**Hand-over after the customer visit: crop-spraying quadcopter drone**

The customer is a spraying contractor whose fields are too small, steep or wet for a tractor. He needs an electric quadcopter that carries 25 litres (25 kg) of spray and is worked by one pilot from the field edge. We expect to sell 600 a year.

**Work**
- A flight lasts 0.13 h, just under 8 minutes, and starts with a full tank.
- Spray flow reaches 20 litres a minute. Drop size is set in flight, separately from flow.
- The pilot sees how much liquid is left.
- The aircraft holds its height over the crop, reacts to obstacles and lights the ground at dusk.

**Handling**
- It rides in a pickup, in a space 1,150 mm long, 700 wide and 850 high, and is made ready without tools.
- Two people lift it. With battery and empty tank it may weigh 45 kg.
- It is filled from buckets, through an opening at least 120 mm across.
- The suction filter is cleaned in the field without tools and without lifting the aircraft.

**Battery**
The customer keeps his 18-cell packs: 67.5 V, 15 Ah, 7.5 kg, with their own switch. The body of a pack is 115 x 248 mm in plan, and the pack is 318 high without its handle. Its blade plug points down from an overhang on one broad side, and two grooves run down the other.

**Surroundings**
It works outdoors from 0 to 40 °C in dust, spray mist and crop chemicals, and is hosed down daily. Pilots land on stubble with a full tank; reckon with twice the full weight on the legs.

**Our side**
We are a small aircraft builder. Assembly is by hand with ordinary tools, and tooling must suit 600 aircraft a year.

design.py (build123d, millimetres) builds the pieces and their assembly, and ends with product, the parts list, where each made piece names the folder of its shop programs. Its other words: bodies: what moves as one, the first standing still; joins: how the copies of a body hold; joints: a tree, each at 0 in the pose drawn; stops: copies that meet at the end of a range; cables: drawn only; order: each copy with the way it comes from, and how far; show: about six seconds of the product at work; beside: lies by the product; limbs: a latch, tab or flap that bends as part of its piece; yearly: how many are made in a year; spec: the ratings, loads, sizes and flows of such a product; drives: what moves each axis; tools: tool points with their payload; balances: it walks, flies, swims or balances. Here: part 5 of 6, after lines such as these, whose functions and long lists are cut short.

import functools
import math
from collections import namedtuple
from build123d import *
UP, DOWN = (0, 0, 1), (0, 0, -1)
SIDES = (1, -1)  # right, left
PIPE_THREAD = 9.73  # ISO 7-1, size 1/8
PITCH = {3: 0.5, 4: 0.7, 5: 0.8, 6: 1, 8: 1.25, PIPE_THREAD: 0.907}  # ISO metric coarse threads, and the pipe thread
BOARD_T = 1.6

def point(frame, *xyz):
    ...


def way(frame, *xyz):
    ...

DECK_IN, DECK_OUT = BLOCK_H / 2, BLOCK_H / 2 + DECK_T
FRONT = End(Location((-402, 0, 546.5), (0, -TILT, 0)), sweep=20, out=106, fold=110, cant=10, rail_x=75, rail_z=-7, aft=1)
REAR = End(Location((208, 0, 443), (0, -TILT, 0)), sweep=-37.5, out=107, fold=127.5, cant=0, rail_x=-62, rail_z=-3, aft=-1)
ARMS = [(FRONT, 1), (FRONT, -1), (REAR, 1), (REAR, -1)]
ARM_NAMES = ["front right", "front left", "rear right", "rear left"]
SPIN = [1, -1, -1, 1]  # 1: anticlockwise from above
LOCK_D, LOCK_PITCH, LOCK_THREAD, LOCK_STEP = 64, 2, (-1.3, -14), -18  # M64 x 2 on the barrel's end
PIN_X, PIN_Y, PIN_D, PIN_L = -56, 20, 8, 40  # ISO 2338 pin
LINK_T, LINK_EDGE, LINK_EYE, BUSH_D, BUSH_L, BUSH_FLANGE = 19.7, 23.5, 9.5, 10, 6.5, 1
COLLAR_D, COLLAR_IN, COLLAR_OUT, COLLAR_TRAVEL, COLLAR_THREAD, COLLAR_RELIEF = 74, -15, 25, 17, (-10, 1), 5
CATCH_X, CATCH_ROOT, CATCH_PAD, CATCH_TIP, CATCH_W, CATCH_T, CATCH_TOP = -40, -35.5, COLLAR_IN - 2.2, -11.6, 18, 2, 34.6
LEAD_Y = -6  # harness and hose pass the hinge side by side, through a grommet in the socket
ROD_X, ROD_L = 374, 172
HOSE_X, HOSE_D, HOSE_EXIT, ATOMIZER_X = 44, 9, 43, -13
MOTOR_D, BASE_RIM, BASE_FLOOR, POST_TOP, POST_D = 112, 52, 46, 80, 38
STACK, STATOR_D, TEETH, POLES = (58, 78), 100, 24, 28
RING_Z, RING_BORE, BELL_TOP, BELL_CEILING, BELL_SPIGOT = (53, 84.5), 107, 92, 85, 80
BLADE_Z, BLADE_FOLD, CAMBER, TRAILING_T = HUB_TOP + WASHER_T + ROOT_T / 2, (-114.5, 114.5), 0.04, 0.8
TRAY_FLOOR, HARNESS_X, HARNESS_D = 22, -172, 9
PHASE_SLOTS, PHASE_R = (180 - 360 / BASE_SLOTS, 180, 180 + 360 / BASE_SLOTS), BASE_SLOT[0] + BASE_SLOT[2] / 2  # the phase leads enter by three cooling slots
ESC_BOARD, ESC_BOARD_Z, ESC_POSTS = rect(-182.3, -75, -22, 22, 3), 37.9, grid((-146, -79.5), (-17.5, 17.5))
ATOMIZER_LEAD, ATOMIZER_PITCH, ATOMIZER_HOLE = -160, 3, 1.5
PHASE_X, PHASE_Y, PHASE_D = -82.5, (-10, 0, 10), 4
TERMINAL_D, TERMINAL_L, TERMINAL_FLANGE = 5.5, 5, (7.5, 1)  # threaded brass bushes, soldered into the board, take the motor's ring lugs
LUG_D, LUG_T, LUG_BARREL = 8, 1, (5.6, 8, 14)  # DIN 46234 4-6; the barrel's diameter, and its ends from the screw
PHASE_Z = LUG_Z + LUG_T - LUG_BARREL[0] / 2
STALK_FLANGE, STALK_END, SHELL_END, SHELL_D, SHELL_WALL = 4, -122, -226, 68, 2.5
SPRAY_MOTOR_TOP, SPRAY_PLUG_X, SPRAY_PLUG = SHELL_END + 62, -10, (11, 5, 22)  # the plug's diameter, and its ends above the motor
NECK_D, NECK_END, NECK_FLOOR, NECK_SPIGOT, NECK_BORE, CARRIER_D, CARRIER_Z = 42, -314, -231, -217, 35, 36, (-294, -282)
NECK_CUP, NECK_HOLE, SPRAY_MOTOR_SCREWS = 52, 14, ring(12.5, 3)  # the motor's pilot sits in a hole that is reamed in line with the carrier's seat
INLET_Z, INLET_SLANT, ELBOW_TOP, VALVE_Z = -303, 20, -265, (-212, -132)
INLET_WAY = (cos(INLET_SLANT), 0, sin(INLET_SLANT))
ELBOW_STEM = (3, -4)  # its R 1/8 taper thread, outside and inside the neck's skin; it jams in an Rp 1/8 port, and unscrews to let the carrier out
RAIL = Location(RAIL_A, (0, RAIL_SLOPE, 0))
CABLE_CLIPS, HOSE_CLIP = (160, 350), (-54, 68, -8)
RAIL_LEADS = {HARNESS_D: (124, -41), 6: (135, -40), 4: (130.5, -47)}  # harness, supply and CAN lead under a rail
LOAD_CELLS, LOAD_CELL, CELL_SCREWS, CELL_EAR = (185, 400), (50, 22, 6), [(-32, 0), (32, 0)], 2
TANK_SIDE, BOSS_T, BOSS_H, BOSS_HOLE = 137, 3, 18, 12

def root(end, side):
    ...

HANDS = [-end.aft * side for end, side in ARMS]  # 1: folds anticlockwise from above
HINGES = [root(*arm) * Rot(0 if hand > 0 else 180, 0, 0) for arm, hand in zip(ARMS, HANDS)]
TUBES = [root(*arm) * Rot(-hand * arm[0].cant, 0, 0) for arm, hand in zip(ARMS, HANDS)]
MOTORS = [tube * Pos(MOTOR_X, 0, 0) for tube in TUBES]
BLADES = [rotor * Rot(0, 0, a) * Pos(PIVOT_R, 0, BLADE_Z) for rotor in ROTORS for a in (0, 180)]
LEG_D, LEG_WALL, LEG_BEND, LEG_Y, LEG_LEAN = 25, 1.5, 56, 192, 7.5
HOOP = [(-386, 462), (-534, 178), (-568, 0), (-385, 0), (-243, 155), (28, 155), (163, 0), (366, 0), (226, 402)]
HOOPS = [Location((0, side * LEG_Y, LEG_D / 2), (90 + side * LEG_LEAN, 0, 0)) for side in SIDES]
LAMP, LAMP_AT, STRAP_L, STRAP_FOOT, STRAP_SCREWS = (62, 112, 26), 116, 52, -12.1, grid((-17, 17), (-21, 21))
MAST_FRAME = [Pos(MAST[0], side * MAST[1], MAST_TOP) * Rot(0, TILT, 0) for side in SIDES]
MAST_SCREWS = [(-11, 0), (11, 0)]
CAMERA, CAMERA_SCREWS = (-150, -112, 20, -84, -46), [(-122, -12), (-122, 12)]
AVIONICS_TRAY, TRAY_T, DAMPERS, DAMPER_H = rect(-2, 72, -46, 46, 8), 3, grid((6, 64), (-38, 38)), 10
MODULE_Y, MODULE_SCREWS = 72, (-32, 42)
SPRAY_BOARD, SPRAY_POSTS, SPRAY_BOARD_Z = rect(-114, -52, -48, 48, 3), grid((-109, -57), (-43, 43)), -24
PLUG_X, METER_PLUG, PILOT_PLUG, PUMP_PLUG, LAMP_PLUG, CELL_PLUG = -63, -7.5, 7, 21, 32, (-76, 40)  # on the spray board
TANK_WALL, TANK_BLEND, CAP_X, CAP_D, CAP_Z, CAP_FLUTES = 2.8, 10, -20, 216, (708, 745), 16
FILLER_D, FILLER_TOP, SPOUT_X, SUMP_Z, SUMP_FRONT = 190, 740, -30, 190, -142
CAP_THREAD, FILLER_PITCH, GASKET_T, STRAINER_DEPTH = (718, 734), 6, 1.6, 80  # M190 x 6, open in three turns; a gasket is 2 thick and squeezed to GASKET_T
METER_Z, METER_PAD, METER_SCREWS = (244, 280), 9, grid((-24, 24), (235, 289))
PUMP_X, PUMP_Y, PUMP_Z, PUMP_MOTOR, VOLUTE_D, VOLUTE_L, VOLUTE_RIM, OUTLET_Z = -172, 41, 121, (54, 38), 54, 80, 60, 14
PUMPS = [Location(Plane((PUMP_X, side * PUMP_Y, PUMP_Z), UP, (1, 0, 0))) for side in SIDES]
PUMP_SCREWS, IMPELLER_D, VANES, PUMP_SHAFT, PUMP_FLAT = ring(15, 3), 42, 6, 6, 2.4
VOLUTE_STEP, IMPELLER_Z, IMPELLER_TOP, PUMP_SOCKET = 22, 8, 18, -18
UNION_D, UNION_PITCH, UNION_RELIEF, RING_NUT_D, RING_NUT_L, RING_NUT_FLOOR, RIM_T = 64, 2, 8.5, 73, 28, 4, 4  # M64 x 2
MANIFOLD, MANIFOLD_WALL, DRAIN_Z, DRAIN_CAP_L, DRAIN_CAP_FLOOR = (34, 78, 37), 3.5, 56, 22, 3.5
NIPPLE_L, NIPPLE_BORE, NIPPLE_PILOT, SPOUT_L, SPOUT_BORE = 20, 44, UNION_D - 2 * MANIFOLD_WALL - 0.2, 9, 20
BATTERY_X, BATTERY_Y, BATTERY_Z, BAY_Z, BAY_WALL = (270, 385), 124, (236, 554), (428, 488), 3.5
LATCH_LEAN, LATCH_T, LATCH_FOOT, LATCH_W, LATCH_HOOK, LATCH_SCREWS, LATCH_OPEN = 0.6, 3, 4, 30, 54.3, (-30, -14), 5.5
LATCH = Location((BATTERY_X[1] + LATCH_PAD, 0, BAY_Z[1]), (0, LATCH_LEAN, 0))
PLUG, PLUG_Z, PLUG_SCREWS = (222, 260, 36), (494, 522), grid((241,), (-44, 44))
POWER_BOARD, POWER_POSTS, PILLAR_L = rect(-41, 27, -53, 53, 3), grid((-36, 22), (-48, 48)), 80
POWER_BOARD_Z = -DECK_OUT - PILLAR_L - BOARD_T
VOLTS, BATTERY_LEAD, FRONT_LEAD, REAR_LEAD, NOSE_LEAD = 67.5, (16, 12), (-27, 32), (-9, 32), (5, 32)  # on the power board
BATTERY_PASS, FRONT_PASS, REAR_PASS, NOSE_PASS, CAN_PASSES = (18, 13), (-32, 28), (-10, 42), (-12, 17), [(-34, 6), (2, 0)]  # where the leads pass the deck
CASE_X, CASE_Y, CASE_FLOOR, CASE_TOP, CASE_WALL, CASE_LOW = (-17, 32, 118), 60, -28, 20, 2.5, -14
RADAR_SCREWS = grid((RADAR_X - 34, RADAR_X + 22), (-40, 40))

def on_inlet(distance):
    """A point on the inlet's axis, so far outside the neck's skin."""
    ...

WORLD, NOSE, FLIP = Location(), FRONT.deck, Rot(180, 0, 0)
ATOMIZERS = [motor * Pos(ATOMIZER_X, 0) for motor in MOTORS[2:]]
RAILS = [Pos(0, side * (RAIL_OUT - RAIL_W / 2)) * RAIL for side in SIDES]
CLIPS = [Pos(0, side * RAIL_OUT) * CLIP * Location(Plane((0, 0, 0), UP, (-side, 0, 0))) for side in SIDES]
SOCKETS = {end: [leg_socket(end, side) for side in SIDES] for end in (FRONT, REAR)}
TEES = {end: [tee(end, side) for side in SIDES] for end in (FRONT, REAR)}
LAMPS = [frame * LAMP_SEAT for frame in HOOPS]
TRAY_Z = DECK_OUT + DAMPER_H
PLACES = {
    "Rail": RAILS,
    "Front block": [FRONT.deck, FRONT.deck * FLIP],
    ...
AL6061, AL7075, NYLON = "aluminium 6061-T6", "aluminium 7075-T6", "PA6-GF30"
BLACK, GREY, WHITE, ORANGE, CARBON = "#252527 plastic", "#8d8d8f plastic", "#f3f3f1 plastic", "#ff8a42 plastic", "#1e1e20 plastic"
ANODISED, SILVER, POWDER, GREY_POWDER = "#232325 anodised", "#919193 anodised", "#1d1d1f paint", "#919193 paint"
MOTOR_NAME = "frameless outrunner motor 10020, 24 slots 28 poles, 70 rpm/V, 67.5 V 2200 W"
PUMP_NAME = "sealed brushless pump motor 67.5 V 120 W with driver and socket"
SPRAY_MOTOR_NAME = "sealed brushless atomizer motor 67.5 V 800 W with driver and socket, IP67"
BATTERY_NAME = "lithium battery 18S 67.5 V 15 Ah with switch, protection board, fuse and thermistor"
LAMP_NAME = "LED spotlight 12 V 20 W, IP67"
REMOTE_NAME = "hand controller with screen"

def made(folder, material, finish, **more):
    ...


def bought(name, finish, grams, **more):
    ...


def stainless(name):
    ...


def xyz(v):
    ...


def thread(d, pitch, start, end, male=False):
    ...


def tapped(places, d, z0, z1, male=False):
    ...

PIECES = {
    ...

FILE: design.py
    "Front tee": made("front_tee", NYLON, BLACK),
    "Front tee back": made("front_tee_back", NYLON, BLACK),
    "Rear tee": made("rear_tee", NYLON, BLACK),
    "Rear tee back": made("rear_tee_back", NYLON, BLACK),
    "Tee bolt": stainless("ISO7380 M4x16"),
    "Tee nut": {"bought": "ISO10511 M4", "finish": "stainless steel 304"},
    "Front cross tube": made("front_cross_tube", AL6061, ANODISED),
    "Rear cross tube": made("rear_cross_tube", AL6061, ANODISED),
    "Lamp": bought(LAMP_NAME, ANODISED, 130, threads=tapped(STRAP_SCREWS, 4, -LEG_D / 2, -LEG_D / 2 - 9)),
    "Lamp lens": bought(LAMP_NAME, "#a2a2a4 plastic", 15),
    "Lamp strap": made("lamp_strap", NYLON, BLACK),
    "Strap screw": stainless("ISO7380 M4x12"),
    "Sensor case": made("sensor_case", NYLON, BLACK),
    "Sensor lid": made("sensor_lid", NYLON, BLACK),
    "Sensor plate": made("sensor_plate", AL6061, ANODISED),
    "Sensor plate screw": stainless("TAPPING 2.9x9.5"),
    "Sensor bolt": stainless("ISO4762 M4x60"),
    "Sensor nut": {"bought": "ISO10511 M4", "finish": "stainless steel 304"},
    "Obstacle radar": bought("rotating obstacle radar 12 V 12 W, CAN", "#2e2e30 plastic", 520, threads=tapped(RADAR_SCREWS, 4, CASE_FLOOR, CASE_FLOOR - 10)),
    "Radar screw": stainless("ISO7380 M4x10"),
    "Terrain radar": bought("terrain radar module 12 V 2 W, CAN, IP67", BLACK, 45),
    "Terrain radar screw": stainless("TAPPING 2.9x9.5"),
    "Battery bay": made("battery_bay", NYLON, BLACK),
    "Bay screw": stainless("ISO7380 M4x10"),
    "Battery latch": made("battery_latch", "acetal (POM)", BLACK),
    "Latch screw": stainless("TAPPING 2.9x9.5"),
    "Battery socket": bought("blade socket 100 V 300 A with CAN contacts", BLACK, 110),
    "Socket screw": stainless("TAPPING 4.2x13"),
    "Battery": bought(BATTERY_NAME, "#6a6a6d plastic", 7400),
    "Battery handle": bought(BATTERY_NAME, BLACK, 90),
    "Power box": made("power_box", "PC-ABS V0", BLACK),
    "Box gasket": made("box_gasket", "foam", "black foam"),
    "Radar grommet": bought("sealing grommet 4 x 6", "black rubber", 0.2, material="rubber EPDM"),
    "Board pillar with thread lock": bought("hexagon spacer M3 x 80, male and female", "aluminium 6061-T6", 5.5, threads=[*tapped([(0, 0)], 3, 6, 0, male=True), *tapped([(0, 0)], 3, -PILLAR_L, 8 - PILLAR_L)]),
    "Box screw with nylon patch": stainless("ISO7380 M4x12"),
    "Power board": made("power_board", "FR4", "green"),
    "Power board screw with thread lock": stainless("ISO7380 M3x8"),
    "Nose top": made("nose_top", "ASA", GREY),
    "Nose bottom": made("nose_bottom", "ASA", GREY),
    "Lid": made("lid", "ASA", ORANGE),
    "Vent mesh": bought("air filter mat 20 ppi", "black foam", 1, material="foam"),
    "Belt screw": stainless("TAPPING 2.9x9.5"),
    "Lid screw": stainless("TAPPING 2.9x9.5"),
    "Lid thumb screw": bought("thumb screw ST2.9 x 9.5, tall head", "blackened steel", 2, material="stainless steel 304", threads=[thread(2.9, -1.1, (0, 0, 0), (0, 0, -9.5), male=True)]),
    "Floor screw": stainless("TAPPING 3.5x13"),
    "Positioning antenna": bought("helical RTK antenna 5 V, SMA lead", "#2e2e30 plastic", 28, threads=tapped(MAST_SCREWS, 3, 0, 7)),
    "Antenna screw": stainless("ISO4762 M3x8"),
    "Camera": bought("pilot's camera 12 V 3 W, 120 degrees, IP67", BLACK, 70, threads=tapped(CAMERA_SCREWS, 3, -DECK_OUT, -DECK_OUT - 7)),
    "Camera screw": stainless("ISO7380 M3x8"),
    "Standoff": {"bought": "STANDOFF M3x8"},
    "Spray board": made("spray_board", "FR4", "green"),
    "Spray board screw": stainless("ISO7380 M3x6"),
    "Payload converter": bought("DC converter 40-90 V to 12 V 10 A, potted", ANODISED, 170),
    "Flight converter": bought("DC converter 40-90 V to 12 V 5 A, potted", ANODISED, 75),
    "Converter screw": stainless("ISO7380 M3x6"),
    "Damper": bought("vibration mount 10 x 10, M3", "black rubber", 3, threads=[*tapped([(0, 0)], 3, DAMPER_H, 4), *tapped([(0, 0)], 3, 0, -4, male=True)]),
    "Avionics tray": made("avionics_tray", AL6061, ANODISED),
    "Tray screw": stainless("ISO7380 M3x8"),
    "Flight controller": bought("flight controller 12 V 5 W, two supply inputs, twin inertial units and barometers, IP67", ANODISED, 95),
    "Flight controller screw": stainless("ISO7380 M3x6"),
    "Positioning receiver": bought("twin-antenna RTK receiver 12 V 2 W, IP67", "aluminium 6061-T6", 70),
    "Radio": bought("control and video radio 12 V 6 W, outside antennas, IP67", "#30343a paint", 60),
    "Module screw with thread lock": stainless("ISO7380 M3x6"),
    "Tank": made("tank", "HDPE", WHITE),
    "Tank boss": bought("blind spin-weld boss with brass insert M5", WHITE, 3, material="HDPE", threads=tapped([(0, 0)], 5, BOSS_T, -7.5)),
    "Tank screw with thread lock": stainless("ISO7380 M5x12"),
    "Filler neck": made("filler_neck", "HDPE", WHITE, threads=[thread(FILLER_D, FILLER_PITCH, (0, 0, FILLER_TOP - 3.5), (0, 0, CAP_THREAD[0] - 2), True)]),
    "Spout": made("spout", "HDPE", WHITE),
    "Breather": bought("snap-in breather valve 12 mm", BLACK, 3),
    "Strainer": made("strainer", "PP", BLACK),
    "Cap gasket": bought("flat gasket 171 x 184.5 x 2 EPDM", "black rubber", 7, material="rubber EPDM"),
    "Cap": made("cap", "PP", "#333335 plastic", threads=[thread(FILLER_D, FILLER_PITCH, (0, 0, CAP_THREAD[0]), (0, 0, CAP_THREAD[1]))]),
    "Meter pad": made("meter_pad", "HDPE", WHITE),
    "Flow meter": bought("two-channel ultrasonic flow meter 12 V 1 W, 2 x 15 L/min, push-fit ports, sealed socket", BLACK, 140),
    "Meter screw": stainless("TAPPING 3.5x9.5"),
    "Manifold front": made("manifold_front", "PP-GF30", BLACK),
    "Manifold rear": made("manifold_rear", "PP-GF30", BLACK),
    "Union nipple": made("nipple", "PP", BLACK, threads=[thread(UNION_D, UNION_PITCH, (0, 0, 2), (0, 0, NIPPLE_L), True)]),
    "Downpipe": made("downpipe", "PP", BLACK, threads=[thread(UNION_D, UNION_PITCH, (0, 0, 2), (0, 0, NIPPLE_L), True)]),
    "Union gasket": bought("flat gasket 44 x 60 x 2 FKM", "black rubber", 4, material="rubber FKM"),
    "Drain cap": made("drain_cap", "PP-GF30", BLACK, threads=[thread(UNION_D, UNION_PITCH, (0, 0, DRAIN_CAP_L), (0, 0, UNION_RELIEF))]),
    "Suction filter": bought("filter basket 50 mesh, 36.6 x 40, flanged", "stainless steel 304", 16),
    "Ring nut": made("ring_nut", "PP-GF30", BLACK, threads=[thread(UNION_D, UNION_PITCH, (0, 0, RING_NUT_L), (0, 0, UNION_RELIEF))]),
    "Volute": made("volute", "PP-GF30", BLACK),
    "Pump inlet": made("pump_inlet", "PP-GF30", BLACK),
    "Impeller": made("impeller", "PP-GF30", "#c8c8c0 plastic"),
    "Pump motor": bought(PUMP_NAME, ANODISED, 150, threads=tapped(PUMP_SCREWS, 3, 0, -8)),
    "Pump rotor": bought(PUMP_NAME, "stainless steel 316", 45, threads=tapped([(0, 0)], 3, IMPELLER_TOP - 0.2, IMPELLER_TOP - 8)),
    "Impeller washer": bought("large washer ISO 7093 M3", "stainless steel 316", 0.4, material="stainless steel 316"),
    "Impeller screw with thread lock": stainless("ISO7380 M3x6"),
    "Sealing washer": bought("bonded sealing washer M3, FKM in stainless", "stainless steel 316", 0.2, material="stainless steel 316"),
    "Shaft seal": bought("pressure shaft seal 6 x 16 x 5 FKM, short lip, for 2.5 bar at 3 m/s", "black rubber", 1.6, material="rubber FKM"),
    "Pump screw": stainless("ISO7380 M3x10"),
    "Hose barb": bought("spin-weld hose barb for 7 mm bore", BLACK, 3, material="PP"),
    "Hinge barrel": made("barrel", AL6061, ANODISED, threads=[thread(LOCK_D, LOCK_PITCH, (LOCK_THREAD[0], 0, 0), (LOCK_THREAD[1], 0, 0), True)]),
    "Barrel dowel": stainless("ISO2338 4x12"),
    "Barrel screw with thread lock": stainless("ISO4762 M5x55"),
    "Hinge pin": {"bought": "ISO2338 8x40", "finish": "stainless steel 304"},
    "Pin set screw with thread lock": stainless("ISO4026 M4x4"),
    "Hinge link": made("link", AL7075, ANODISED),
    "Hinge bush": bought("flanged plain bush 8 x 10 x 7.5, PTFE on bronze", "phosphor bronze", 2, material="phosphor bronze"),
    "Link screw with thread lock": stainless("ISO4762 M5x16"),
    "Arm socket": made("arm_socket", AL6061, ANODISED),
    "Clocking pin": stainless("ISO2338 4x6"),
    "Socket grommet": bought("oval cable bushing 26 x 12", "black rubber", 1, material="rubber EPDM"),
    "Lock collar": made("collar", AL6061, "#2e2e30 anodised", threads=[thread(LOCK_D, LOCK_PITCH, (COLLAR_THREAD[0], 0, 0), (COLLAR_THREAD[1], 0, 0))]),
    "Collar catch": made("catch", "acetal (POM)", ORANGE),
    "Catch screw": stainless("ISO7380 M3x8"),
    "Front tube": bought("carbon fibre tube 42 x 38 x 666, drilled for an antenna", CARBON, 260, material="carbon fibre"),
    "Rear tube": bought("carbon fibre tube 42 x 38 x 666, drilled for a hose", CARBON, 260, material="carbon fibre"),
    "Tube grommet": bought("oval grommet 26 x 12", "black rubber", 1, material="rubber EPDM"),
    "Arm band": made("band", "rubber EPDM", "#2e2e30 rubber"),
    "Rod antenna": bought("rod antenna 2.4 GHz, rubber covered", BLACK, 22),
    "Motor mount": made("motor_mount", NYLON, BLACK),
    "Mount clamp": made("mount_clamp", NYLON, BLACK),
    "Cross bolt washer": stainless("ISO7089 M4"),
    "Cross bolt": stainless("ISO4762 M4x70"),
    "Cross bolt nut": stainless("ISO10511 M4"),
    "Front limiter": bought("headed compression limiter M5, 8 x 60", "aluminium 6061-T6", 4.6, material=AL6061),
    "Rear limiter": bought("headed compression limiter M5, 8 x 64", "aluminium 6061-T6", 4.9, material=AL6061),
    "Front mount screw with thread lock": stainless("ISO4762 M5x75"),
    "Rear mount screw with thread lock": stainless("ISO4762 M5x80"),
    "End cap": made("end_cap", "ASA", "#505053 plastic"),
    "Controller tray": made("controller_tray", NYLON, BLACK),
    "Controller board": made("controller_board", "FR4", "green"),
    "Controller board screw": stainless("TAPPING 2.9x9.5"),
    "Thermal pad": bought("self-adhesive thermal pad 2 mm, 6 W/mK, 40 Shore 00", "#7d8fb0 rubber", 5.5, material="silicone"),
    "Phase terminal": bought("solder-in power terminal M4, 120 A, knurled, tinned", "brass", 0.8, material="brass", threads=tapped([(0, 0)], 4, TERMINAL_FLANGE[1], -TERMINAL_L)),
    "Phase lug": bought("ring lug DIN 46234 4-6, tinned, crimped on the motor's lead", "copper", 1.3, material="copper"),
    "Terminal screw with nylon patch": stainless("ISO7380 M4x8"),
    "Controller gasket": made("controller_gasket", "foam", "black foam"),
    "Notch grommet": bought("slit slide-in sealing grommet for 4 mm cable", "black rubber", 0.3, material="silicone"),
    "Harness grommet": bought("sealing grommet 9 x 12", "black rubber", 0.5, material="rubber EPDM"),
    "Atomizer grommet": bought("sealing grommet 4 x 6", "black rubber", 0.2, material="rubber EPDM"),
    "Tray plug": bought("blanking grommet 6", "black rubber", 0.2, material="rubber EPDM"),
    "Controller case": made("controller_case", "aluminium A380", GREY_POWDER),
    "Controller saddle": made("controller_saddle", NYLON, BLACK),
    "Controller screw": stainless("ISO4762 M4x25"),
    "Motor base": made("motor_base", AL6061, SILVER),
    "Phase grommet": bought("cable grommet 4 x 6", "black rubber", 0.2, material="silicone"),
    "Motor stator": bought(MOTOR_NAME, "#55585c paint", 430),
    "Motor winding": bought(MOTOR_NAME, "copper", 240),
    "Motor bearing outer": {"bought": "BEARING 6001"},
    "Motor bearing inner": {"bought": "BEARING 6001"},
    "Bearing spacer": made("bearing_spacer", "stainless steel 303", "stainless steel 303"),
    "Wave spring": bought("wave spring for a 28 mm bearing, 3 free, 60 N at 2", "stainless spring steel 301", 0.6),
    "Motor rotor": bought(MOTOR_NAME, SILVER, 310),
    "Motor bell": made("motor_bell", AL6061, SILVER),
    "Motor shaft": made("motor_shaft", "stainless steel 303", "stainless steel 303"),
    "Shaft washer": stainless("ISO7089 M8"),
    "Shaft screw with thread lock": stainless("ISO7380 M8x16"),
    "Propeller hub": made("hub", AL7075, SILVER),
    "Hub screw with thread lock": stainless("ISO4762 M4x16"),
    "Hub plate": made("hub_plate", AL7075, SILVER),
    "Plate screw with thread lock": stainless("ISO7380 M4x12"),
    "Blade bolt with thread lock": stainless("ISO10642 M6x40"),
    "Blade nut": bought("nylon-insert flange nut ISO 7043 M6", "stainless steel 304", 4, material="stainless steel 304", threads=tapped([(0, 0)], 6, 0, 9)),
    "Blade sleeve": made("blade_sleeve", "stainless steel 420", "stainless steel 420"),
    "Blade insert": made("blade_insert", AL6061, SILVER),
    "Blade bush": bought("plain bush ISO 3547 10 x 12 x 12, PTFE on bronze", "phosphor bronze", 3.2, material="phosphor bronze"),
    "Friction washer": bought("PTFE friction washer 10 x 24 x 1", "#2a2a2a plastic", 0.8, material="PTFE"),
    "Friction ring": {"bought": "ORING 12x2", "material": "rubber EPDM"},
    "Blade CCW": made("blade_ccw", "PA6-CF30", "#38383a plastic"),
    "Blade CW": made("blade_cw", "PA6-CF30", "#38383a plastic"),
    "Atomizer stalk": made("stalk", NYLON, BLACK),
    "Stalk collar": made("stalk_collar", "rubber EPDM", "#2e2e30 rubber"),
    "Atomizer shell": made("atomizer_shell", NYLON, BLACK),
    "Stalk grommet": bought("split sealing grommet 4 x 12 for a 7.5 mm wall", "black rubber", 1.2, material="rubber EPDM"),
    "Stalk screw": stainless("TAPPING 2.9x13"),
    "Atomizer neck": made("atomizer_neck", AL6061, ANODISED),
    "Shell screw": stainless("ISO7380 M3x8"),
    "Atomizer motor": bought(SPRAY_MOTOR_NAME, "aluminium 6061-T6", 190, threads=[*tapped(SPRAY_MOTOR_SCREWS, 3, SHELL_END, SHELL_END + 7), thread(8, 1, (SPRAY_PLUG_X, 0, SPRAY_MOTOR_TOP + SPRAY_PLUG[1]), (SPRAY_PLUG_X, 0, SPRAY_MOTOR_TOP - 3))]),
    "Atomizer rotor": bought(SPRAY_MOTOR_NAME, "stainless steel 304", 100),
    "Atomizer plug": bought("keyed plug, 3 poles, 100 V 20 A, IP67, with locking thread, moulded on its lead", BLACK, 5, threads=[thread(8, 1, (0, 0, 0), (0, 0, -7), male=True)]),
    "Atomizer motor screw": stainless("ISO4762 M3x10"),
    "Atomizer spindle": made("spindle", "stainless steel 303", "stainless steel 303"),
    "Spindle set screw with thread lock": stainless("ISO4026 M3x4"),
    "Bearing carrier": made("bearing_carrier", AL6061, ANODISED),
    "Carrier ring": {"bought": "ORING 33x1.5", "material": "rubber FKM"},
    "Carrier set screw with thread lock": stainless("ISO4026 M3x4"),
    "Spindle bearing outer": {"bought": "BEARING 688", "finish": "stainless steel 420"},
    "Spindle bearing inner": {"bought": "BEARING 688", "finish": "stainless steel 420"},
    "Atomizer disc": made("disc", "PP-GF30", BLACK),
    "Disc screw with thread lock": stainless("ISO7380 M4x10"),
    "Spray valve": bought("anti-drip check valve 0.3 bar, 7 mm bore", BLACK, 55),
    "Valve screw": stainless("TAPPING 2.9x9.5"),
    "Inlet elbow": bought("screw-in elbow R 1/8, acetal, with thread sealant, for 9 mm hose", BLACK, 9, threads=[thread(PIPE_THREAD, PITCH[PIPE_THREAD], *(xyz(on_inlet(s)) for s in ELBOW_STEM), male=True)]),
    "Hand controller": bought(REMOTE_NAME, "#55565c plastic", 950),
    "Controller screen": bought(REMOTE_NAME, "#0b0b0c plastic", 50),
    "Survey receiver": bought("RTK survey module for the hand controller", "#2e2e30 plastic", 90),
}


def each(*names):
    return [f"{name}-{n + 1}" for name in names for n in range(len(PLACES[name]))]


def share(k, count, *names):
    """The copies that belong to the k-th of count like groups."""
    return [copy for name in names for copy in each(name)[k * len(PLACES[name]) // count:(k + 1) * len(PLACES[name]) // count]]


def one(name, k=0):
    return f"{name}-{k + 1}"


def hinge(name, on, frame, at=(0, 0, 0), axis=UP, **more):
    return {"name": name, "type": "hinge", "on": on, "moves": name, "at": xyz(point(frame, *at)), "axis": xyz(way(frame, *axis)), **more}


SIDE_NAMES = ["right", "left"]
ARM, COLLAR, CATCHES, ROTOR = ([f"{name} {part}" for name in ARM_NAMES] for part in ("arm", "collar", "catch", "rotor"))
BLADE_NAMES = [f"{name} blade {n}" for name in ARM_NAMES for n in (1, 2)]
DISCS, IMPELLERS = ([f"{name} {part}" for name in SIDE_NAMES] for part in ("atomizer", "pump"))
BLADE_COPIES = [one("Blade CCW" if SPIN[k // 2] > 0 else "Blade CW", SPIN[:k // 2].count(SPIN[k // 2]) * 2 + k % 2) for k in range(8)]
TUBE_COPIES = each("Front tube", "Rear tube")
COLLAR_OPEN, CATCH_PRESS, STOW = 360 * COLLAR_TRAVEL // LOCK_PITCH, 10, {FRONT: (86, 90), REAR: (98, 88)}  # stow: the blade next to the tank, the other


def tube_grommets(k):
    return [one("Tube grommet", n) for n in (k, k + 2)[:1 + k // 2]]


def stowed(k):
    """Blades laid back along their arm."""
    first, second = STOW[ARMS[k][0]][::HANDS[k]]
    return {BLADE_NAMES[2 * k]: first, BLADE_NAMES[2 * k + 1]: -second}


BODIES = {"frame": each("Rail"), "filler cap": each("Cap", "Cap gasket"), "battery": each("Battery", "Battery handle")}
JOINTS = [{**hinge("filler cap", "frame", WORLD, (CAP_X, 0, FILLER_TOP)), "type": "screw", "pitch": FILLER_PITCH, "range": [0, 1260], "comes_out": True},
          {**hinge("battery", "frame", WORLD, (BATTERY_X[0], 0, BAY_Z[1])), "type": "slide", "range": [0, 280], "comes_out": True, "after": {"battery latch": LATCH_OPEN}, "holds_by": "hand"}]
LIMBS = [{"name": "battery latch", "of": "Battery latch-1", "box": [[-10, -LATCH_W, -6], [10, LATCH_W, 70]], "at": xyz(point(LATCH, LATCH_T / 2, 0, -6)), "axis": [0, 1, 0], "range": [0, LATCH_OPEN]}]
DRIVES, STOPS = [], [{"joint": "battery", "at": 0, "between": ["Battery-1", "Battery bay-1"]}]
for k, (end, side) in enumerate(ARMS):
    BODIES[ARM[k]] = [TUBE_COPIES[k], *share(k, 4, "Hinge link", "Hinge bush", "Link screw with thread lock", "Arm socket", "Clocking pin", "Socket grommet", "Collar catch", "Catch screw", "Arm band", "Motor mount", "Mount clamp", "Cross bolt washer", "Cross bolt", "Cross bolt nut", "End cap", "Controller tray", "Controller board",
                                             "Controller board screw", "Thermal pad", "Phase terminal", "Phase lug", "Terminal screw with nylon patch", "Controller case", "Controller saddle", "Controller screw", "Motor base", "Phase grommet", "Motor stator", "Motor winding", "Motor bearing outer",
                                             "Wave spring", "Controller gasket", "Notch grommet", "Harness grommet")]
    BODIES[ARM[k]] += tube_grommets(k)
    BODIES[ARM[k]] += share(k, 2, "Rod antenna", "Front limiter", "Front mount screw with thread lock", "Tray plug") if end is FRONT else share(k - 2, 2, "Rear limiter", "Rear mount screw with thread lock", "Atomizer stalk", "Stalk collar", "Atomizer shell", "Stalk screw", "Stalk grommet", "Atomizer plug", "Atomizer neck", "Shell screw", "Atomizer motor",
                                                                                                 "Atomizer motor screw", "Bearing carrier", "Carrier ring", "Carrier set screw with thread lock", "Spindle bearing outer", "Atomizer grommet", "Spray valve", "Valve screw", "Inlet elbow")
    BODIES[COLLAR[k]] = [one("Lock collar", k)]
    BODIES[ROTOR[k]] = share(k, 4, "Motor rotor", "Motor bell", "Motor shaft", "Shaft screw with thread lock", "Motor bearing inner", "Propeller hub", "Hub screw with thread lock", "Hub plate", "Plate screw with thread lock", "Blade bolt with thread lock", "Blade nut", "Blade sleeve",
                             "Friction washer", "Friction ring", "Bearing spacer", "Shaft washer")
    LIMBS.append({"name": CATCHES[k], "of": one("Collar catch", k), "box": [[CATCH_ROOT, LINK_EDGE - 1, -CATCH_W], [COLLAR_THREAD[0], 40, CATCH_W]], "at": xyz(point(HINGES[k], CATCH_ROOT, LINK_EDGE + CATCH_T / 2, 0)), "axis": xyz(way(HINGES[k], *DOWN)), "range": [0, CATCH_PRESS]})
    JOINTS += [hinge(ARM[k], "frame", HINGES[k], (PIN_X, PIN_Y, 0), range=[0, end.fold], after={CATCHES[k]: CATCH_PRESS, COLLAR[k]: COLLAR_OPEN, **stowed(k)}, holds_by=[one("Lock collar", k), one("Hinge barrel", k)]),
               {**hinge(COLLAR[k], ARM[k], HINGES[k], axis=(1, 0, 0)), "type": "screw", "pitch": LOCK_PITCH, "range": [0, COLLAR_OPEN], "comes_out": True, "after": {CATCHES[k]: CATCH_PRESS}},
               hinge(ROTOR[k], ARM[k], MOTORS[k], (0, 0, BELL_TOP))]
    STOPS += [{"joint": ARM[k], "at": 0, "between": [one("Arm socket", k), one("Hinge barrel", k)]}, {"joint": ARM[k], "at": end.fold, "between": [TUBE_COPIES[k], one("Arm clip", k % 2)]},
              {"joint": CATCHES[k], "at": CATCH_PRESS, "between": [CATCHES[k], one("Hinge link", k)]}]
    DRIVES.append({"joint": ROTOR[k], "by": [one("Motor stator", k), one("Motor rotor", k)], "rated": 7, "peak": 14, "speed": 19800, "brake": False})
    for n in (2 * k, 2 * k + 1):
        BODIES[BLADE_NAMES[n]] = [BLADE_COPIES[n], one("Blade insert", n), one("Blade bush", n)]
        JOINTS.append(hinge(BLADE_NAMES[n], ROTOR[k], BLADES[n], range=sorted(SPIN[k] * angle for angle in BLADE_FOLD), holds_by=[one("Friction ring", n), one("Blade insert", n)]))
for k in range(2):
    BODIES[DISCS[k]] = share(k, 2, "Atomizer rotor", "Atomizer spindle", "Spindle set screw with thread lock", "Spindle bearing inner", "Atomizer disc", "Disc screw with thread lock")
    BODIES[IMPELLERS[k]] = share(k, 2, "Pump rotor", "Impeller", "Impeller washer", "Impeller screw with thread lock")
    JOINTS += [hinge(DISCS[k], ARM[k + 2], ATOMIZERS[k], (0, 0, CARRIER_Z[1])), hinge(IMPELLERS[k], "frame", PUMPS[k])]
    DRIVES += [{"joint": DISCS[k], "by": share(k, 2, "Atomizer motor", "Atomizer rotor"), "rated": 0.48, "peak": 0.9, "speed": 96000, "brake": False},
               {"joint": IMPELLERS[k], "by": share(k, 2, "Pump motor", "Pump rotor"), "rated": 0.12, "peak": 0.3, "speed": 54000, "brake": False}]


def pairs(a, b, how):
    """Each copy of a joined to the copy of b that it lies in."""
    first, second = (each(*names.split(", ")) for names in (a, b))
    return [[copy, second[n * len(second) // len(first)], how] for n, copy in enumerate(first)]


TUBE_NAMES, HOOP_NAMES = "Front tube, Rear tube", "Right hoop, Left hoop"
# Grommets are bedded in sealant
JOINS = [*pairs("Clinch nut", "Rear upper deck, Rear lower deck", "press"), *pairs("Standoff", "Front lower deck", "press"), *pairs("Front block", "Rail", "glue"), *pairs("Rear block", "Rail", "glue"), *pairs("Tank boss", "Tank", "weld"),
         *pairs("Leg limiter", "Front leg socket, Rear leg socket", "press"), *pairs("Front tee", HOOP_NAMES, "clamp"), *pairs("Rear tee", HOOP_NAMES, "clamp"), *pairs("Lamp strap", HOOP_NAMES, "clamp"), *pairs("Lamp", HOOP_NAMES, "clamp"), *pairs("Lamp lens", "Lamp", "glue"),
         *pairs("Vent mesh", "Lid", "glue"), *pairs("Cap gasket", "Cap", "press"), *pairs("Filler neck", "Strainer", "rests"), *pairs("Thermal pad", "Controller case", "glue"), *pairs("Breather", "Tank", "snap"), *pairs("Meter pad, Filler neck, Spout", "Tank", "weld"), *pairs("Union nipple, Downpipe", "Manifold front", "weld"),
         *pairs("Manifold front", "Manifold rear", "weld"), *pairs("Shaft seal", "Volute", "press"),
         *pairs("Hinge pin", "Hinge barrel", "press"), *pairs("Barrel dowel", "Hinge barrel", "press"), *pairs("Clocking pin", "Arm socket", "press"), *pairs("Socket grommet", "Arm socket", "glue"),
         *pairs("Hinge bush", "Hinge link", "press"), *pairs("Blade bush", "Blade insert", "press"), *([*pair, "press"] for pair in zip(each("Blade insert"), BLADE_COPIES)), *pairs("Arm socket", TUBE_NAMES, "glue"), *pairs("Motor mount", TUBE_NAMES, "clamp"), *pairs("Arm band", TUBE_NAMES, "glue"), *pairs("End cap", TUBE_NAMES, "glue"),
         *pairs("Rod antenna", "Front tube", "glue"), *pairs("Stalk collar", "Atomizer stalk", "glue"), *pairs("Stalk grommet", "Atomizer shell", "glue"), *pairs("Hose barb", "Volute", "weld"),
         *pairs("Front deck grommet", "Front lower deck", "glue"), *pairs("Large deck grommet, Deck grommet, Small deck grommet", "Rear lower deck", "glue"), *pairs("Radar grommet", "Power box", "glue"),
         *pairs("Cable clip", "Rail", "glue"),
         *pairs("Hose clip", "Rear lower deck", "glue"), *pairs("Phase grommet", "Motor base", "glue"), *pairs("Harness grommet", "Controller tray", "glue"), *pairs("Tray plug, Atomizer grommet", "Controller tray", "glue"),
         *pairs("Notch grommet", "Controller case", "glue"), *pairs("Phase terminal", "Controller board", "solder"), *([grommet, TUBE_COPIES[k], "glue"] for k in range(4) for grommet in tube_grommets(k)),
         ["Union nipple-3", "Manifold rear-1", "weld"], ["Downpipe-1", "Manifold rear-1", "weld"],
         *pairs("Motor stator", "Motor base", "glue"), *pairs("Motor rotor", "Motor bell", "glue"), *pairs("Motor shaft", "Motor bell", "press"), *pairs("Motor bearing outer", "Motor base", "press")[::2], *pairs("Motor bearing inner", "Motor shaft", "press"),
         *pairs("Spindle bearing outer", "Bearing carrier", "press"), *pairs("Spindle bearing inner", "Atomizer spindle", "press")]
JOINS = [[b, a, how] if how == "rests" else [a, b, how] for a, b, how in JOINS]


# ---- Order of assembly ----
FORE, AFT, RIGHT = (-1, 0, 0), (1, 0, 0), (0, 1, 0)


def place_of(copy):
    name, n = copy.rsplit("-", 1)
    return PLACES[name][int(n) - 1]


def put(what, frame=None, direction=UP, travel=60):
    step = {"put": [what] if isinstance(what, str) else what}
    return {**step, "from": xyz(way(frame, *direction)), "travel": travel} if frame is not None else step

def drive(what, travel=30):
    """Screws, nuts and bushes, each along its own axis."""
    by_way = {}
    for copy in what:
        by_way.setdefault(tuple(xyz(way(place_of(copy), *UP))), []).append(copy)
    return [put(group, place_of(group[0]), UP, travel) for group in by_way.values()]


def aside(name, steps, *arrival):
    return [{"group": name, "steps": steps}, put("@" + name, *arrival)]


def side_frame(k):
    mine = lambda *names: share(k, 2, *names)
    steps = [put(mine("Rail")), put(mine("Front block"), RAIL, FORE), put(mine("Rear block"), RAIL, AFT), *drive(mine("Rail bolt"), 45), *drive(mine("Rail nut")), put(mine("Arm clip"), CLIPS[k], RIGHT), *drive(mine("Clip screw")),
             put(mine("Load cell"), RAIL), *drive(mine("Cell screw")), put(mine("Tank saddle"), RAIL), *drive(mine("Saddle screw with thread lock")), put(mine("Cable clip"), RAIL, DOWN)]
    return aside(f"{SIDE_NAMES[k]} side", steps, NOSE, UP, 120)


def landing_hoop(k):
    mine = lambda *names: share(k, 2, *names)
    bolts, nuts = (each(name)[k::2] for name in ("Leg bolt", "Leg nut"))
    sockets = [step for n, (end, name) in enumerate(((FRONT, "Front leg socket"), (REAR, "Rear leg socket")))
               for step in aside(f"{SIDE_NAMES[k]} {name.lower()}", [put(mine(name)), *drive(share(2 * n + k, 4, "Leg limiter"), 10)], SOCKETS[end][k], DOWN)]
    return aside(f"{SIDE_NAMES[k]} hoop", [put(each("Right hoop", "Left hoop")[k]), *sockets, *drive(bolts, 45), *drive(nuts),
                                           put(mine("Lamp", "Lamp lens"), LAMPS[k], DOWN), put(mine("Lamp strap"), LAMPS[k], UP, 40), *drive(mine("Strap screw"))], NOSE, DOWN, 100)


def cross_member(end, name):
    halves = [put(one(f"{name} tee{back}", k), TEES[end][k], direction, 40) for k in range(2) for back, direction in (("", UP), (" back", DOWN))]
    bolts, nuts = (share(end is REAR, 2, part) for part in ("Tee bolt", "Tee nut"))
    return [halves[0], halves[3], put(one(f"{name} cross tube"), TEES[end][0], DOWN, 40), halves[1], halves[2], *drive(bolts), *drive(nuts)]


def atomizer(k):
    at, mine = ATOMIZERS[k], lambda *names: share(k, 2, *names)
    motor = aside(f"{DISCS[k]} motor", [put(mine("Atomizer motor", "Atomizer rotor")), put(mine("Atomizer spindle"), at, DOWN), *drive(mine("Spindle set screw with thread lock"))], at, UP, 120)
    carrier = aside(f"{DISCS[k]} bearing", [put(mine("Bearing carrier")), put(mine("Carrier ring"), at), put(mine("Spindle bearing outer", "Spindle bearing inner"), at)], at, DOWN)
    head = [put(mine("Atomizer neck")), *motor, *drive(mine("Atomizer motor screw"), 100), *carrier, *drive(mine("Carrier set screw with thread lock")),
            put(mine("Atomizer disc"), at, DOWN), *drive(mine("Disc screw with thread lock")), put(mine("Inlet elbow"), at, INLET_WAY, 20), *drive(mine("Atomizer plug"))]
    return [put(mine("Atomizer stalk"), at, DOWN), *drive(mine("Rear limiter"), 110), *drive(mine("Rear mount screw with thread lock"), 110), put(mine("Stalk collar"), at, DOWN), put(mine("Atomizer shell"), at, DOWN), *drive(mine("Stalk screw"), 120),
            *drive(mine("Stalk grommet"), 120), *aside(DISCS[k], head, at, DOWN, 90), *drive(mine("Shell screw")),
            put(mine("Spray valve"), at, AFT), *drive(mine("Valve screw"))]


def motor(k):
    at, mine = MOTORS[k], lambda *names: share(k, 4, *names)
    lower, upper = zip(mine("Motor bearing outer"), mine("Motor bearing inner"))
    bell = aside(f"{ARM_NAMES[k]} bell", [put(mine("Motor bell")), put(mine("Motor shaft"), at), put(mine("Motor rotor"), at, DOWN)], at, UP, 70)
    return aside(f"{ARM_NAMES[k]} motor", [put(mine("Motor base")), put(list(lower), at, DOWN), put(mine("Bearing spacer"), at), put(mine("Wave spring"), at), put(list(upper), at), put(mine("Phase grommet"), at),
                                           put(mine("Motor stator", "Motor winding"), at), *bell, *drive(mine("Shaft washer")), *drive(mine("Shaft screw with thread lock"))], at)


def arm(k):
    """The controller comes with its harness and the atomizer's lead, which is drawn through while the tube's end is open; the motor's leads are screwed on before the case closes."""
    at, mine = MOTORS[k], lambda *names: share(k, 4, *names)
    circuit = aside(f"{ARM_NAMES[k]} board", [put(mine("Controller board")), put(mine("Phase terminal"), at)], at)
    tray = [put(mine("Controller tray")), put([*mine("Harness grommet"), each("Tray plug", "Atomizer grommet")[k]], at), *circuit, *drive(mine("Controller board screw")), put(mine("Controller gasket"), at)]
    case = [put(mine("Controller case")), put(mine("Thermal pad"), at, DOWN), put(mine("Notch grommet"), at, DOWN)]
    socket = [put(mine("Arm socket")), *drive(mine("Clocking pin")), put(mine("Socket grommet"), at, FORE)]
    steps = [put(mine("Hinge link")), *drive(mine("Hinge bush")), put(mine("Collar catch"), HINGES[k], RIGHT, 20), *drive(mine("Catch screw"), 20), *aside(f"{ARM_NAMES[k]} socket", socket, at, AFT), *drive(mine("Link screw with thread lock"), 100),
             put(TUBE_COPIES[k], at, AFT, 100), *drive(tube_grommets(k)), put(mine("Lock collar"), at, AFT, 720), put(mine("Arm band"), at, AFT, 520),
             *aside(f"{ARM_NAMES[k]} controller", tray, at), put(mine("Motor mount"), at), *drive(mine("Cross bolt washer")), *drive(mine("Cross bolt"), 80), *drive(mine("Cross bolt nut")), put(mine("Mount clamp"), at, DOWN), *motor(k)]
    steps += [*drive(share(k, 2, "Front limiter"), 70), *drive(share(k, 2, "Front mount screw with thread lock"), 90), put(one("Rod antenna", k), at, DOWN)] if k < 2 else atomizer(k - 2)
    steps += [put(mine("End cap"), at, AFT), put(mine("Phase lug"), at, UP, 20), *drive(mine("Terminal screw with nylon patch")), *aside(f"{ARM_NAMES[k]} heat sink", case, at), put(mine("Controller saddle"), at, DOWN), *drive(mine("Controller screw"))]
    return [*aside(f"{ARM_NAMES[k]} barrel", [put(mine("Hinge barrel")), put(mine("Barrel dowel"), at, FORE)], at, AFT), *drive(mine("Barrel screw with thread lock"), 110),
            *aside(ARM[k], steps, at, AFT, 100), put(mine("Hinge pin"), HINGES[k]), *drive(mine("Pin set screw with thread lock"), 20)]


def propeller(k):
    at, mine = MOTORS[k], lambda *names: share(k, 4, *names)
    washers = mine("Friction washer")
    blades = [step for n in (2 * k, 2 * k + 1) for step in aside(BLADE_NAMES[n], [put(BLADE_COPIES[n]), put(one("Blade insert", n), at), put(one("Blade bush", n), at)], at)]
    steps = [put(mine("Propeller hub")), put(mine("Blade sleeve"), at), put(washers[::2], at), *blades, put(mine("Friction ring"), at), put(washers[1::2], at), put(mine("Hub plate"), at),
             *drive(mine("Plate screw with thread lock")), *drive(mine("Blade bolt with thread lock"), 50), *drive(mine("Blade nut"))]
    return [*aside(f"{ARM_NAMES[k]} propeller", steps, at), *drive(mine("Hub screw with thread lock"), 50)]


def pump(k):
    at, mine = PUMPS[k], lambda *names: share(k, 2, *names)
    steps = [put(mine("Volute")), put(one("Ring nut", k), at, DOWN, 110), put(mine("Hose barb"), at, AFT), put(mine("Shaft seal"), at, DOWN), put(mine("Pump motor", "Pump rotor"), at, DOWN), *drive(mine("Sealing washer"), 90), *drive(mine("Pump screw"), 90),
             put(mine("Impeller"), at, UP, 90), *drive(mine("Impeller washer"), 90), *drive(mine("Impeller screw with thread lock"), 90), put(mine("Pump inlet"), at, UP, 70), put(one("Union gasket", k), at)]
    return aside(IMPELLERS[k], steps, at, DOWN, 40)


# Tank, manifold and volutes are bought with their fittings welded on and the ring nuts caught behind them
TANK_STEPS = [put("Tank-1"), put("Filler neck-1", WORLD), *drive(each("Tank boss")), put("Meter pad-1", WORLD, FORE), *aside("spout", [put("Spout-1"), put("Ring nut-3", WORLD)], WORLD, DOWN),
              *drive(each("Breather")), put("Flow meter-1", WORLD, FORE), *drive(each("Meter screw")), put("Union gasket-3", WORLD, DOWN),
              *aside("manifold", [put("Manifold rear-1"), put("Manifold front-1", WORLD, FORE), *(put(copy, place_of(copy), DOWN, 90) for copy in each("Union nipple", "Downpipe"))], WORLD, DOWN), *pump(0), *pump(1),
              *aside("drain", [put("Drain cap-1"), put("Suction filter-1", WORLD), put("Union gasket-4", WORLD)], WORLD, DOWN, 45), put("Strainer-1", WORLD, UP, 100),
              *aside("cap", [put("Cap-1"), put("Cap gasket-1", WORLD, DOWN)], WORLD)]
# The leads are plugged into the power board while it hangs open under the deck; the box goes over it afterwards
REAR_DECK_STEPS = [put("Rear lower deck-1"), put(each("Large deck grommet", "Deck grommet", "Small deck grommet"), NOSE), put(each("Hose clip"), NOSE), *drive(each("Clinch nut")[4:]), put(each("Board pillar with thread lock"), NOSE, DOWN),
                   put("Power board-1", NOSE, DOWN), *drive(each("Power board screw with thread lock"))]
BOX_STEPS = [put("Power box-1"), put("Radar grommet-1", NOSE, UP, 130), put("Terrain radar-1", NOSE, DOWN), *drive(each("Terrain radar screw")), put("Box gasket-1", NOSE)]
ORDER = [put("Front lower deck-1"), {"put": ["Front deck grommet-1"], "in_place": "wound"}, put(each("Standoff"), NOSE, DOWN), put("Spray board-1", NOSE), *drive(each("Spray board screw")), put("Payload converter-1", NOSE), *drive(each("Converter screw")[:2]),
         *side_frame(0), *side_frame(1), *aside("front upper deck", [put("Front upper deck-1"), put("Flight converter-1", NOSE, DOWN), *drive(each("Converter screw")[2:])], NOSE),
         *aside("rear upper deck", [put("Rear upper deck-1"), *drive(each("Clinch nut")[:4])], NOSE), *aside("rear lower deck", REAR_DECK_STEPS, NOSE, DOWN), *drive(each("Deck screw with thread lock")),
         put("Battery bay-1", WORLD, UP, 260), *drive(each("Bay screw")), put("Battery socket-1", WORLD), *drive(each("Socket screw")),
         *(step for k in range(4) for step in arm(k)), {"group": "power box", "steps": BOX_STEPS}, {"put": ["@power box"], "path": [xyz(way(NOSE, *move)) for move in ((-3, 0, -30), (0, 0, -60), (-30, 0, -20))]}, *drive(each("Box screw with nylon patch")),
         put("Nose bottom-1", NOSE, DOWN, 90), *drive(each("Floor screw"), 80), put("Camera-1", NOSE, DOWN), *drive(each("Camera screw")),
         put(each("Damper"), NOSE), put("Avionics tray-1", NOSE), *drive(each("Tray screw")), put("Flight controller-1", NOSE), put(each("Positioning receiver", "Radio"), NOSE), *drive(each("Flight controller screw", "Module screw with thread lock")),
         *landing_hoop(0), *landing_hoop(1), *drive(each("Leg screw with thread lock")), *cross_member(FRONT, "Front"), *cross_member(REAR, "Rear"),
         *aside("sensors", [put("Sensor case-1"), put("Sensor plate-1", WORLD, FORE), *drive(each("Sensor plate screw")), put("Obstacle radar-1", WORLD, DOWN), *drive(each("Radar screw"))], WORLD, DOWN),
         put("Sensor lid-1", WORLD, UP, 20), *drive(each("Sensor bolt"), 62), *drive(each("Sensor nut"), 20),
         *aside("nose top", [put("Nose top-1"), *drive(each("Positioning antenna")), *drive(each("Antenna screw"))], NOSE, UP, 120), *drive(each("Belt screw")),
         *aside("lid", [put("Lid-1"), put(each("Vent mesh"), NOSE, DOWN)], NOSE), *drive(each("Lid screw", "Lid thumb screw")),
         *aside("tank", TANK_STEPS, WORLD, UP, 650), *drive(each("Tank screw with thread lock")), *(step for k in range(4) for step in propeller(k)),
         put(each("Battery", "Battery handle"), WORLD, UP, 300), put("Battery latch-1", WORLD, AFT, 20), *drive(each("Latch screw")), put(each("Hand controller", "Controller screen"), WORLD), put("Survey receiver-1", WORLD)]

SHOW = [{"move": {**{name: 2160 * hand for name, hand in zip(ROTOR, SPIN)}, **{name: 4320 for name in (*DISCS, *IMPELLERS)}}, "seconds": 3, "steady": True},
        {"move": {name: CATCH_PRESS for name in CATCHES}, "seconds": 0.2},
        {"move": {**{name: COLLAR_OPEN for name in COLLAR}, **{name: angle for k in range(4) for name, angle in stowed(k).items()}}, "seconds": 1},
        {"move": {name: REAR.fold for name in ARM[2:]}, "seconds": 1},
        {"move": {name: FRONT.fold for name in ARM[:2]}, "seconds": 1}]


# A harness is drawn as one cable, and what passes a hinge is cut 60 longer than drawn and feeds out of the corner block as the arm folds
def run(body, frame, *points, side=1):
    return [(body, point(frame, x, side * y, z)) for x, y, z in points]


def cable(d, *runs, finish="black rubber"):
    way_points = [p for part in runs for p in part]
    places = [p for _, p in way_points]
    steps = [(b - a).normalized() for a, b in zip(places, places[1:])]
    headings = [(a + b).normalized() for a, b in zip([steps[0], *steps], [*steps, steps[-1]])]
    return {"d": d, "finish": finish, "through": [[body, xyz(p), xyz(heading)] for (body, p), heading in zip(way_points, headings)]}


def through_hinge(k, z):
    at, hand = root(*ARMS[k]), HANDS[k]
    return [*run("frame", at, (-120, -4, z), (-90, -4, z), (-66, LEAD_Y, z), side=hand), *run(ARM[k], at, (-2, LEAD_Y, z), (14, LEAD_Y, z), (70, -2, z), side=hand)]


def through_deck(plug, grommet_at, side=1):
    """From the power board up through a grommet of the rear lower deck."""
    return run("frame", REAR.deck, (*plug, BOARD_TOP), (*plug, BOARD_TOP + 22), (*grommet_at, -DECK_OUT - 14), (*grommet_at, -DECK_IN + 2), side=side)


def under_rail(d, side):
    """From between the rear decks forward, along a rail, to the room between the front decks."""
    y, z = RAIL_LEADS[d]
    shift = 10 * list(RAIL_LEADS).index(d)
    return [*run("frame", REAR.deck, (-54, 36 - 1.4 * shift, -8), (-78 - shift / 2, 52 - shift, -18 - shift / 2), (-96, 78, -40 - shift), (-118, 108 + shift / 2, -38 - shift), side=side),
            *run("frame", RAIL, (400, y, z), *((x, y, z) for x in CABLE_CLIPS[::-1]), (120, y, z), (74, 109, z - 1 - shift / 2), side=side), *run("frame", NOSE, (120, 98, -46 - shift), (100, 78 - shift, -18), (70, 70 - shift, 2), side=side)]


def down_leg(side):
    at = HOOPS[side < 0]
    knee, top = Vector(HOOP[1]), Vector(HOOP[0])
    along = [knee + (top - knee) * share_of + (behind, -behind / 2) for share_of, behind in ((0.9, 18), (0.7, 18), (0.45, 18), (0.1, 14.5))]
    return [*run("frame", at, *(tuple(p) for p in along)), *run("frame", LAMPS[side < 0], (60, 20, 15), (46, 22, 2), (46, 22, -LEG_D / 2), side=side)]


BOARD_TOP, SPRAY_TOP, PAIR = POWER_BOARD_Z + BOARD_T, SPRAY_BOARD_Z + BOARD_T, 4.7
HOSE, METER_X = "#e9e9e4 plastic", PUMP_X + OUTLET_Z
PLUG_TOP = SPRAY_MOTOR_TOP + SPRAY_PLUG[2]
SERVICE_LOOP = [(4, -6, -138), (14, -12, -151), (22, 2, -157), (12, 18, -152), (-2, 17, -139), (SPRAY_PLUG_X, 7, -134), (SPRAY_PLUG_X, 0, PLUG_TOP)]  # slack in the shell lets the head come down until its plug is in reach
# Supply rails:
#   67.5 V (54 to 75.6), 120 A hovering and 250 A peak: battery, through its own switch and fuse, the socket and two 25 mm2 leads to the power board.
#   flight 12 V, 5 A: the flight converter, by the right rail's supply lead from its own 5 A fuse on the power board. The payload's 12 V backs it up, on the flight controller's second input.
#   payload 67.5 V: the left rail's supply lead, from a 10 A fuse on the power board to the spray board; from there the payload converter gives 12 V, 10 A.
#   5 V: for the antennas, from the receiver.
#   A short on the battery's volts draws 1450 A, so the fuses there are ceramic, for DC: 6.3 x 32 cartridges that break 10 kA at 125 V, and for the pumps surface-mount ones that break 1.5 kA.
# CAN, one bus with its ends on the spray board and the power board: spray board, flight controller, the right rail's CAN lead, power board; from there the four rotors, the battery's socket and the terrain radar.
# Loads:
#   rotors, 65 A peak each from the battery and 105 A in the phases: controller board on the arm, without encoder or brake; harness of 2 x 6 mm2 on AS150 bullets and a CAN pair from the power board; three 6 mm2 phase leads, with ring lugs on screw terminals.
#   atomizers, 13 A each and 16 A on a spent battery: driver in the motor; lead with 1 mm2 cores from the rear controller board through a 20 A fuse to a sealed plug, with its speed pulse.
#   pumps, 2 A each: driver in the motor; lead from the spray board through a 4 A fuse each, with its speed pulse. Flow meter (0.5 A fuse) and load cells: inputs of the spray board.
#   lamps, 1.7 A each: low-side switches and a 3 A fuse each on the spray board. Obstacle radar, camera, receiver and radio: 12 V from the flight controller; terrain radar: the same, by the CAN lead and a 0.5 A fuse.
#   Stop: the hand controller disarms the rotors; the battery's switch cuts all drives.
CABLES = [cable(9, through_deck(BATTERY_LEAD, BATTERY_PASS, side), run("frame", REAR.deck, (31, 16, 18), side=side), run("frame", WORLD, (PLUG_SCREWS[0][0], 16, PLUG_Z[0] - 8), side=side), finish=colour)
          for side, colour in zip(SIDES, ("red rubber", "black rubber"))]
for k, (end, side) in enumerate(ARMS):
    body, at = ARM[k], MOTORS[k]
    if end is FRONT:
        start = [*through_deck(FRONT_LEAD, FRONT_PASS, side), *under_rail(HARNESS_D, side), *run("frame", NOSE, (34, 74, PAIR), (12, 96, PAIR), side=side)]
    else:
        start = [*through_deck(REAR_LEAD, REAR_PASS, side), *run("frame", REAR.deck, (-15, 66, PAIR), (-18, 100, PAIR), side=side)]
    CABLES.append(cable(HARNESS_D, start, through_hinge(k, PAIR), run(body, at, (-230, 0, PAIR), (-192, 0, 7), (HARNESS_X - 1, 0, 18), (HARNESS_X, 0, 27), (HARNESS_X + 2, 0, ESC_BOARD_Z))))
    CABLES += [cable(PHASE_D, run(body, at, (PHASE_X + LUG_BARREL[1] + 1, y, PHASE_Z), (-68, y, PHASE_Z), (-62, y, PHASE_Z), (-54, 1.05 * y, PHASE_Z)), run(body, at * Rot(0, 0, a), (PHASE_R + 0.5, 0, 43), (PHASE_R, 0, BASE_FLOOR + 2), (45, 0, STACK[0] - 4)))
               for y, a in zip(PHASE_Y, PHASE_SLOTS[::-1])]
    if end is FRONT:
        radio = run("frame", NOSE, (-26, -MODULE_Y + 8 * side, 40), (-40, -52 + 14 * side, 42), (-24, -24 + 10 * side, 28), (-14, 40 * side, 8), (-6, 90 * side, -PAIR))
        CABLES.append(cable(3, radio, through_hinge(k, -PAIR), run(body, TUBES[k], (ROD_X - 30, 0, -PAIR), (ROD_X - 6, 0, -9), (ROD_X, 0, -17))))
        continue
    CABLES.append(cable(4, run(body, at, (ATOMIZER_LEAD, 0, ESC_BOARD_Z), (ATOMIZER_LEAD, 0, 21), (-150, 0, 9), (-40, 0, 8), (-8, 0, -6), (0, 0, -24), (-6, 0, -60)), run(body, ATOMIZERS[k - 2], (0, 0, -105), (0, 0, -126), *SERVICE_LOOP)))
    to_arm = [*run("frame", WORLD, (METER_X, PUMP_Y, METER_Z[1] + 16), (METER_X, PUMP_Y + 4, 335), (-152, 76, 385), (-116, 100, 404), (30, 99, 404), (100, 78, 408), side=side), *run("frame", REAR.deck, (-70, *HOSE_CLIP[1:]), (-50, *HOSE_CLIP[1:]), (-32, 79, -8), (-20, 104, -PAIR), side=side)]
    out_of_arm = [*run(body, at, (-200, 0, -7), (-50, 8, -6), (-4, 10.5, -4), (24, 3, -5), (HOSE_EXIT - 2, 0, -20), (HOSE_EXIT - 1, 0, -34), (HOSE_EXIT - 2, 0, -60)), *run(body, ATOMIZERS[k - 2], (HOSE_X, 0, -115), (HOSE_X, 0, VALVE_Z[1]))]
    CABLES += [cable(HOSE_D, run("frame", WORLD, (METER_X, PUMP_Y, PUMP_Z + VOLUTE_D / 2 + 18), (METER_X, PUMP_Y, METER_Z[0] - 32), side=side), finish=HOSE), cable(HOSE_D, to_arm, through_hinge(k, -PAIR), out_of_arm, finish=HOSE),
               cable(HOSE_D, run(body, ATOMIZERS[k - 2], (HOSE_X, 0, VALVE_Z[0]), (HOSE_X, 0, ELBOW_TOP)), finish=HOSE)]
for side in SIDES:
    to_tail = run("frame", NOSE, (PLUG_X, PUMP_PLUG, SPRAY_TOP), (-52, 24, -6), (-32, 24, -14), (-18, 26, -42), (30, 28, -52), (104, 28, -56), side=side)
    CABLES += [cable(5, to_tail, run("frame", WORLD, (-254, 26, 470), (-160, 22, 385), (-174, 22, 290), (-176, 24, 190), (-187, 37, 172), (PUMP_X + PUMP_SOCKET, PUMP_Y, PUMP_Z + PUMP_MOTOR[0] / 2 + 7), side=side)),
               cable(4, run("frame", NOSE, (PLUG_X, LAMP_PLUG, SPRAY_TOP), (-52, 36, -8), (-33, 38, -16), (-18, 42, -40), (20, 74, -44), (76, 104, -48), side=side), down_leg(side)),
               cable(2.5, run("frame", NOSE, (*CELL_PLUG, SPRAY_TOP), (-66, 48, 4), (-10, 62, 20), (60, 78, 20), (82, 86, 22), (94, 106, 25), (100, 122, 27), side=side), run("frame", RAILS[side < 0], (60, 2, 38), (130, 8, 37), (LOAD_CELLS[0] - LOAD_CELL[0] / 2, 8, 37.5), side=side)),
               cable(2.5, run("frame", RAILS[side < 0], (LOAD_CELLS[0] + LOAD_CELL[0] / 2, 8, 37.5), (LOAD_CELLS[1] - LOAD_CELL[0] / 2, 8, 37.5), side=side)),
               cable(3, run("frame", NOSE, (36, MODULE_Y + 6 * side, 42), (50, MODULE_Y + 6 * side, 56), (30, 20 + 70 * side, 76), (-4, 132 * side, 68), (-13, 158 * side, 82)), run("frame", NOSE * MAST_FRAME[side < 0], (0, 0, -10), (0, 0, 0))),
               cable(3, run("frame", NOSE, (24, 30, TRAY_Z + TRAY_T + 20), (22, 42, 74), (18, 62, 68), (18, MODULE_Y - 4, DECK_OUT + 16.5 + 1.5 * side), side=side))]
PILOT_FACE, PILOT_Z = 12, TRAY_Z + TRAY_T + 9
to_nose = lambda side: [*through_deck(NOSE_LEAD, NOSE_PASS, side), *run("frame", REAR.deck, (-28, 16, -6), side=side), *under_rail(6, side)]
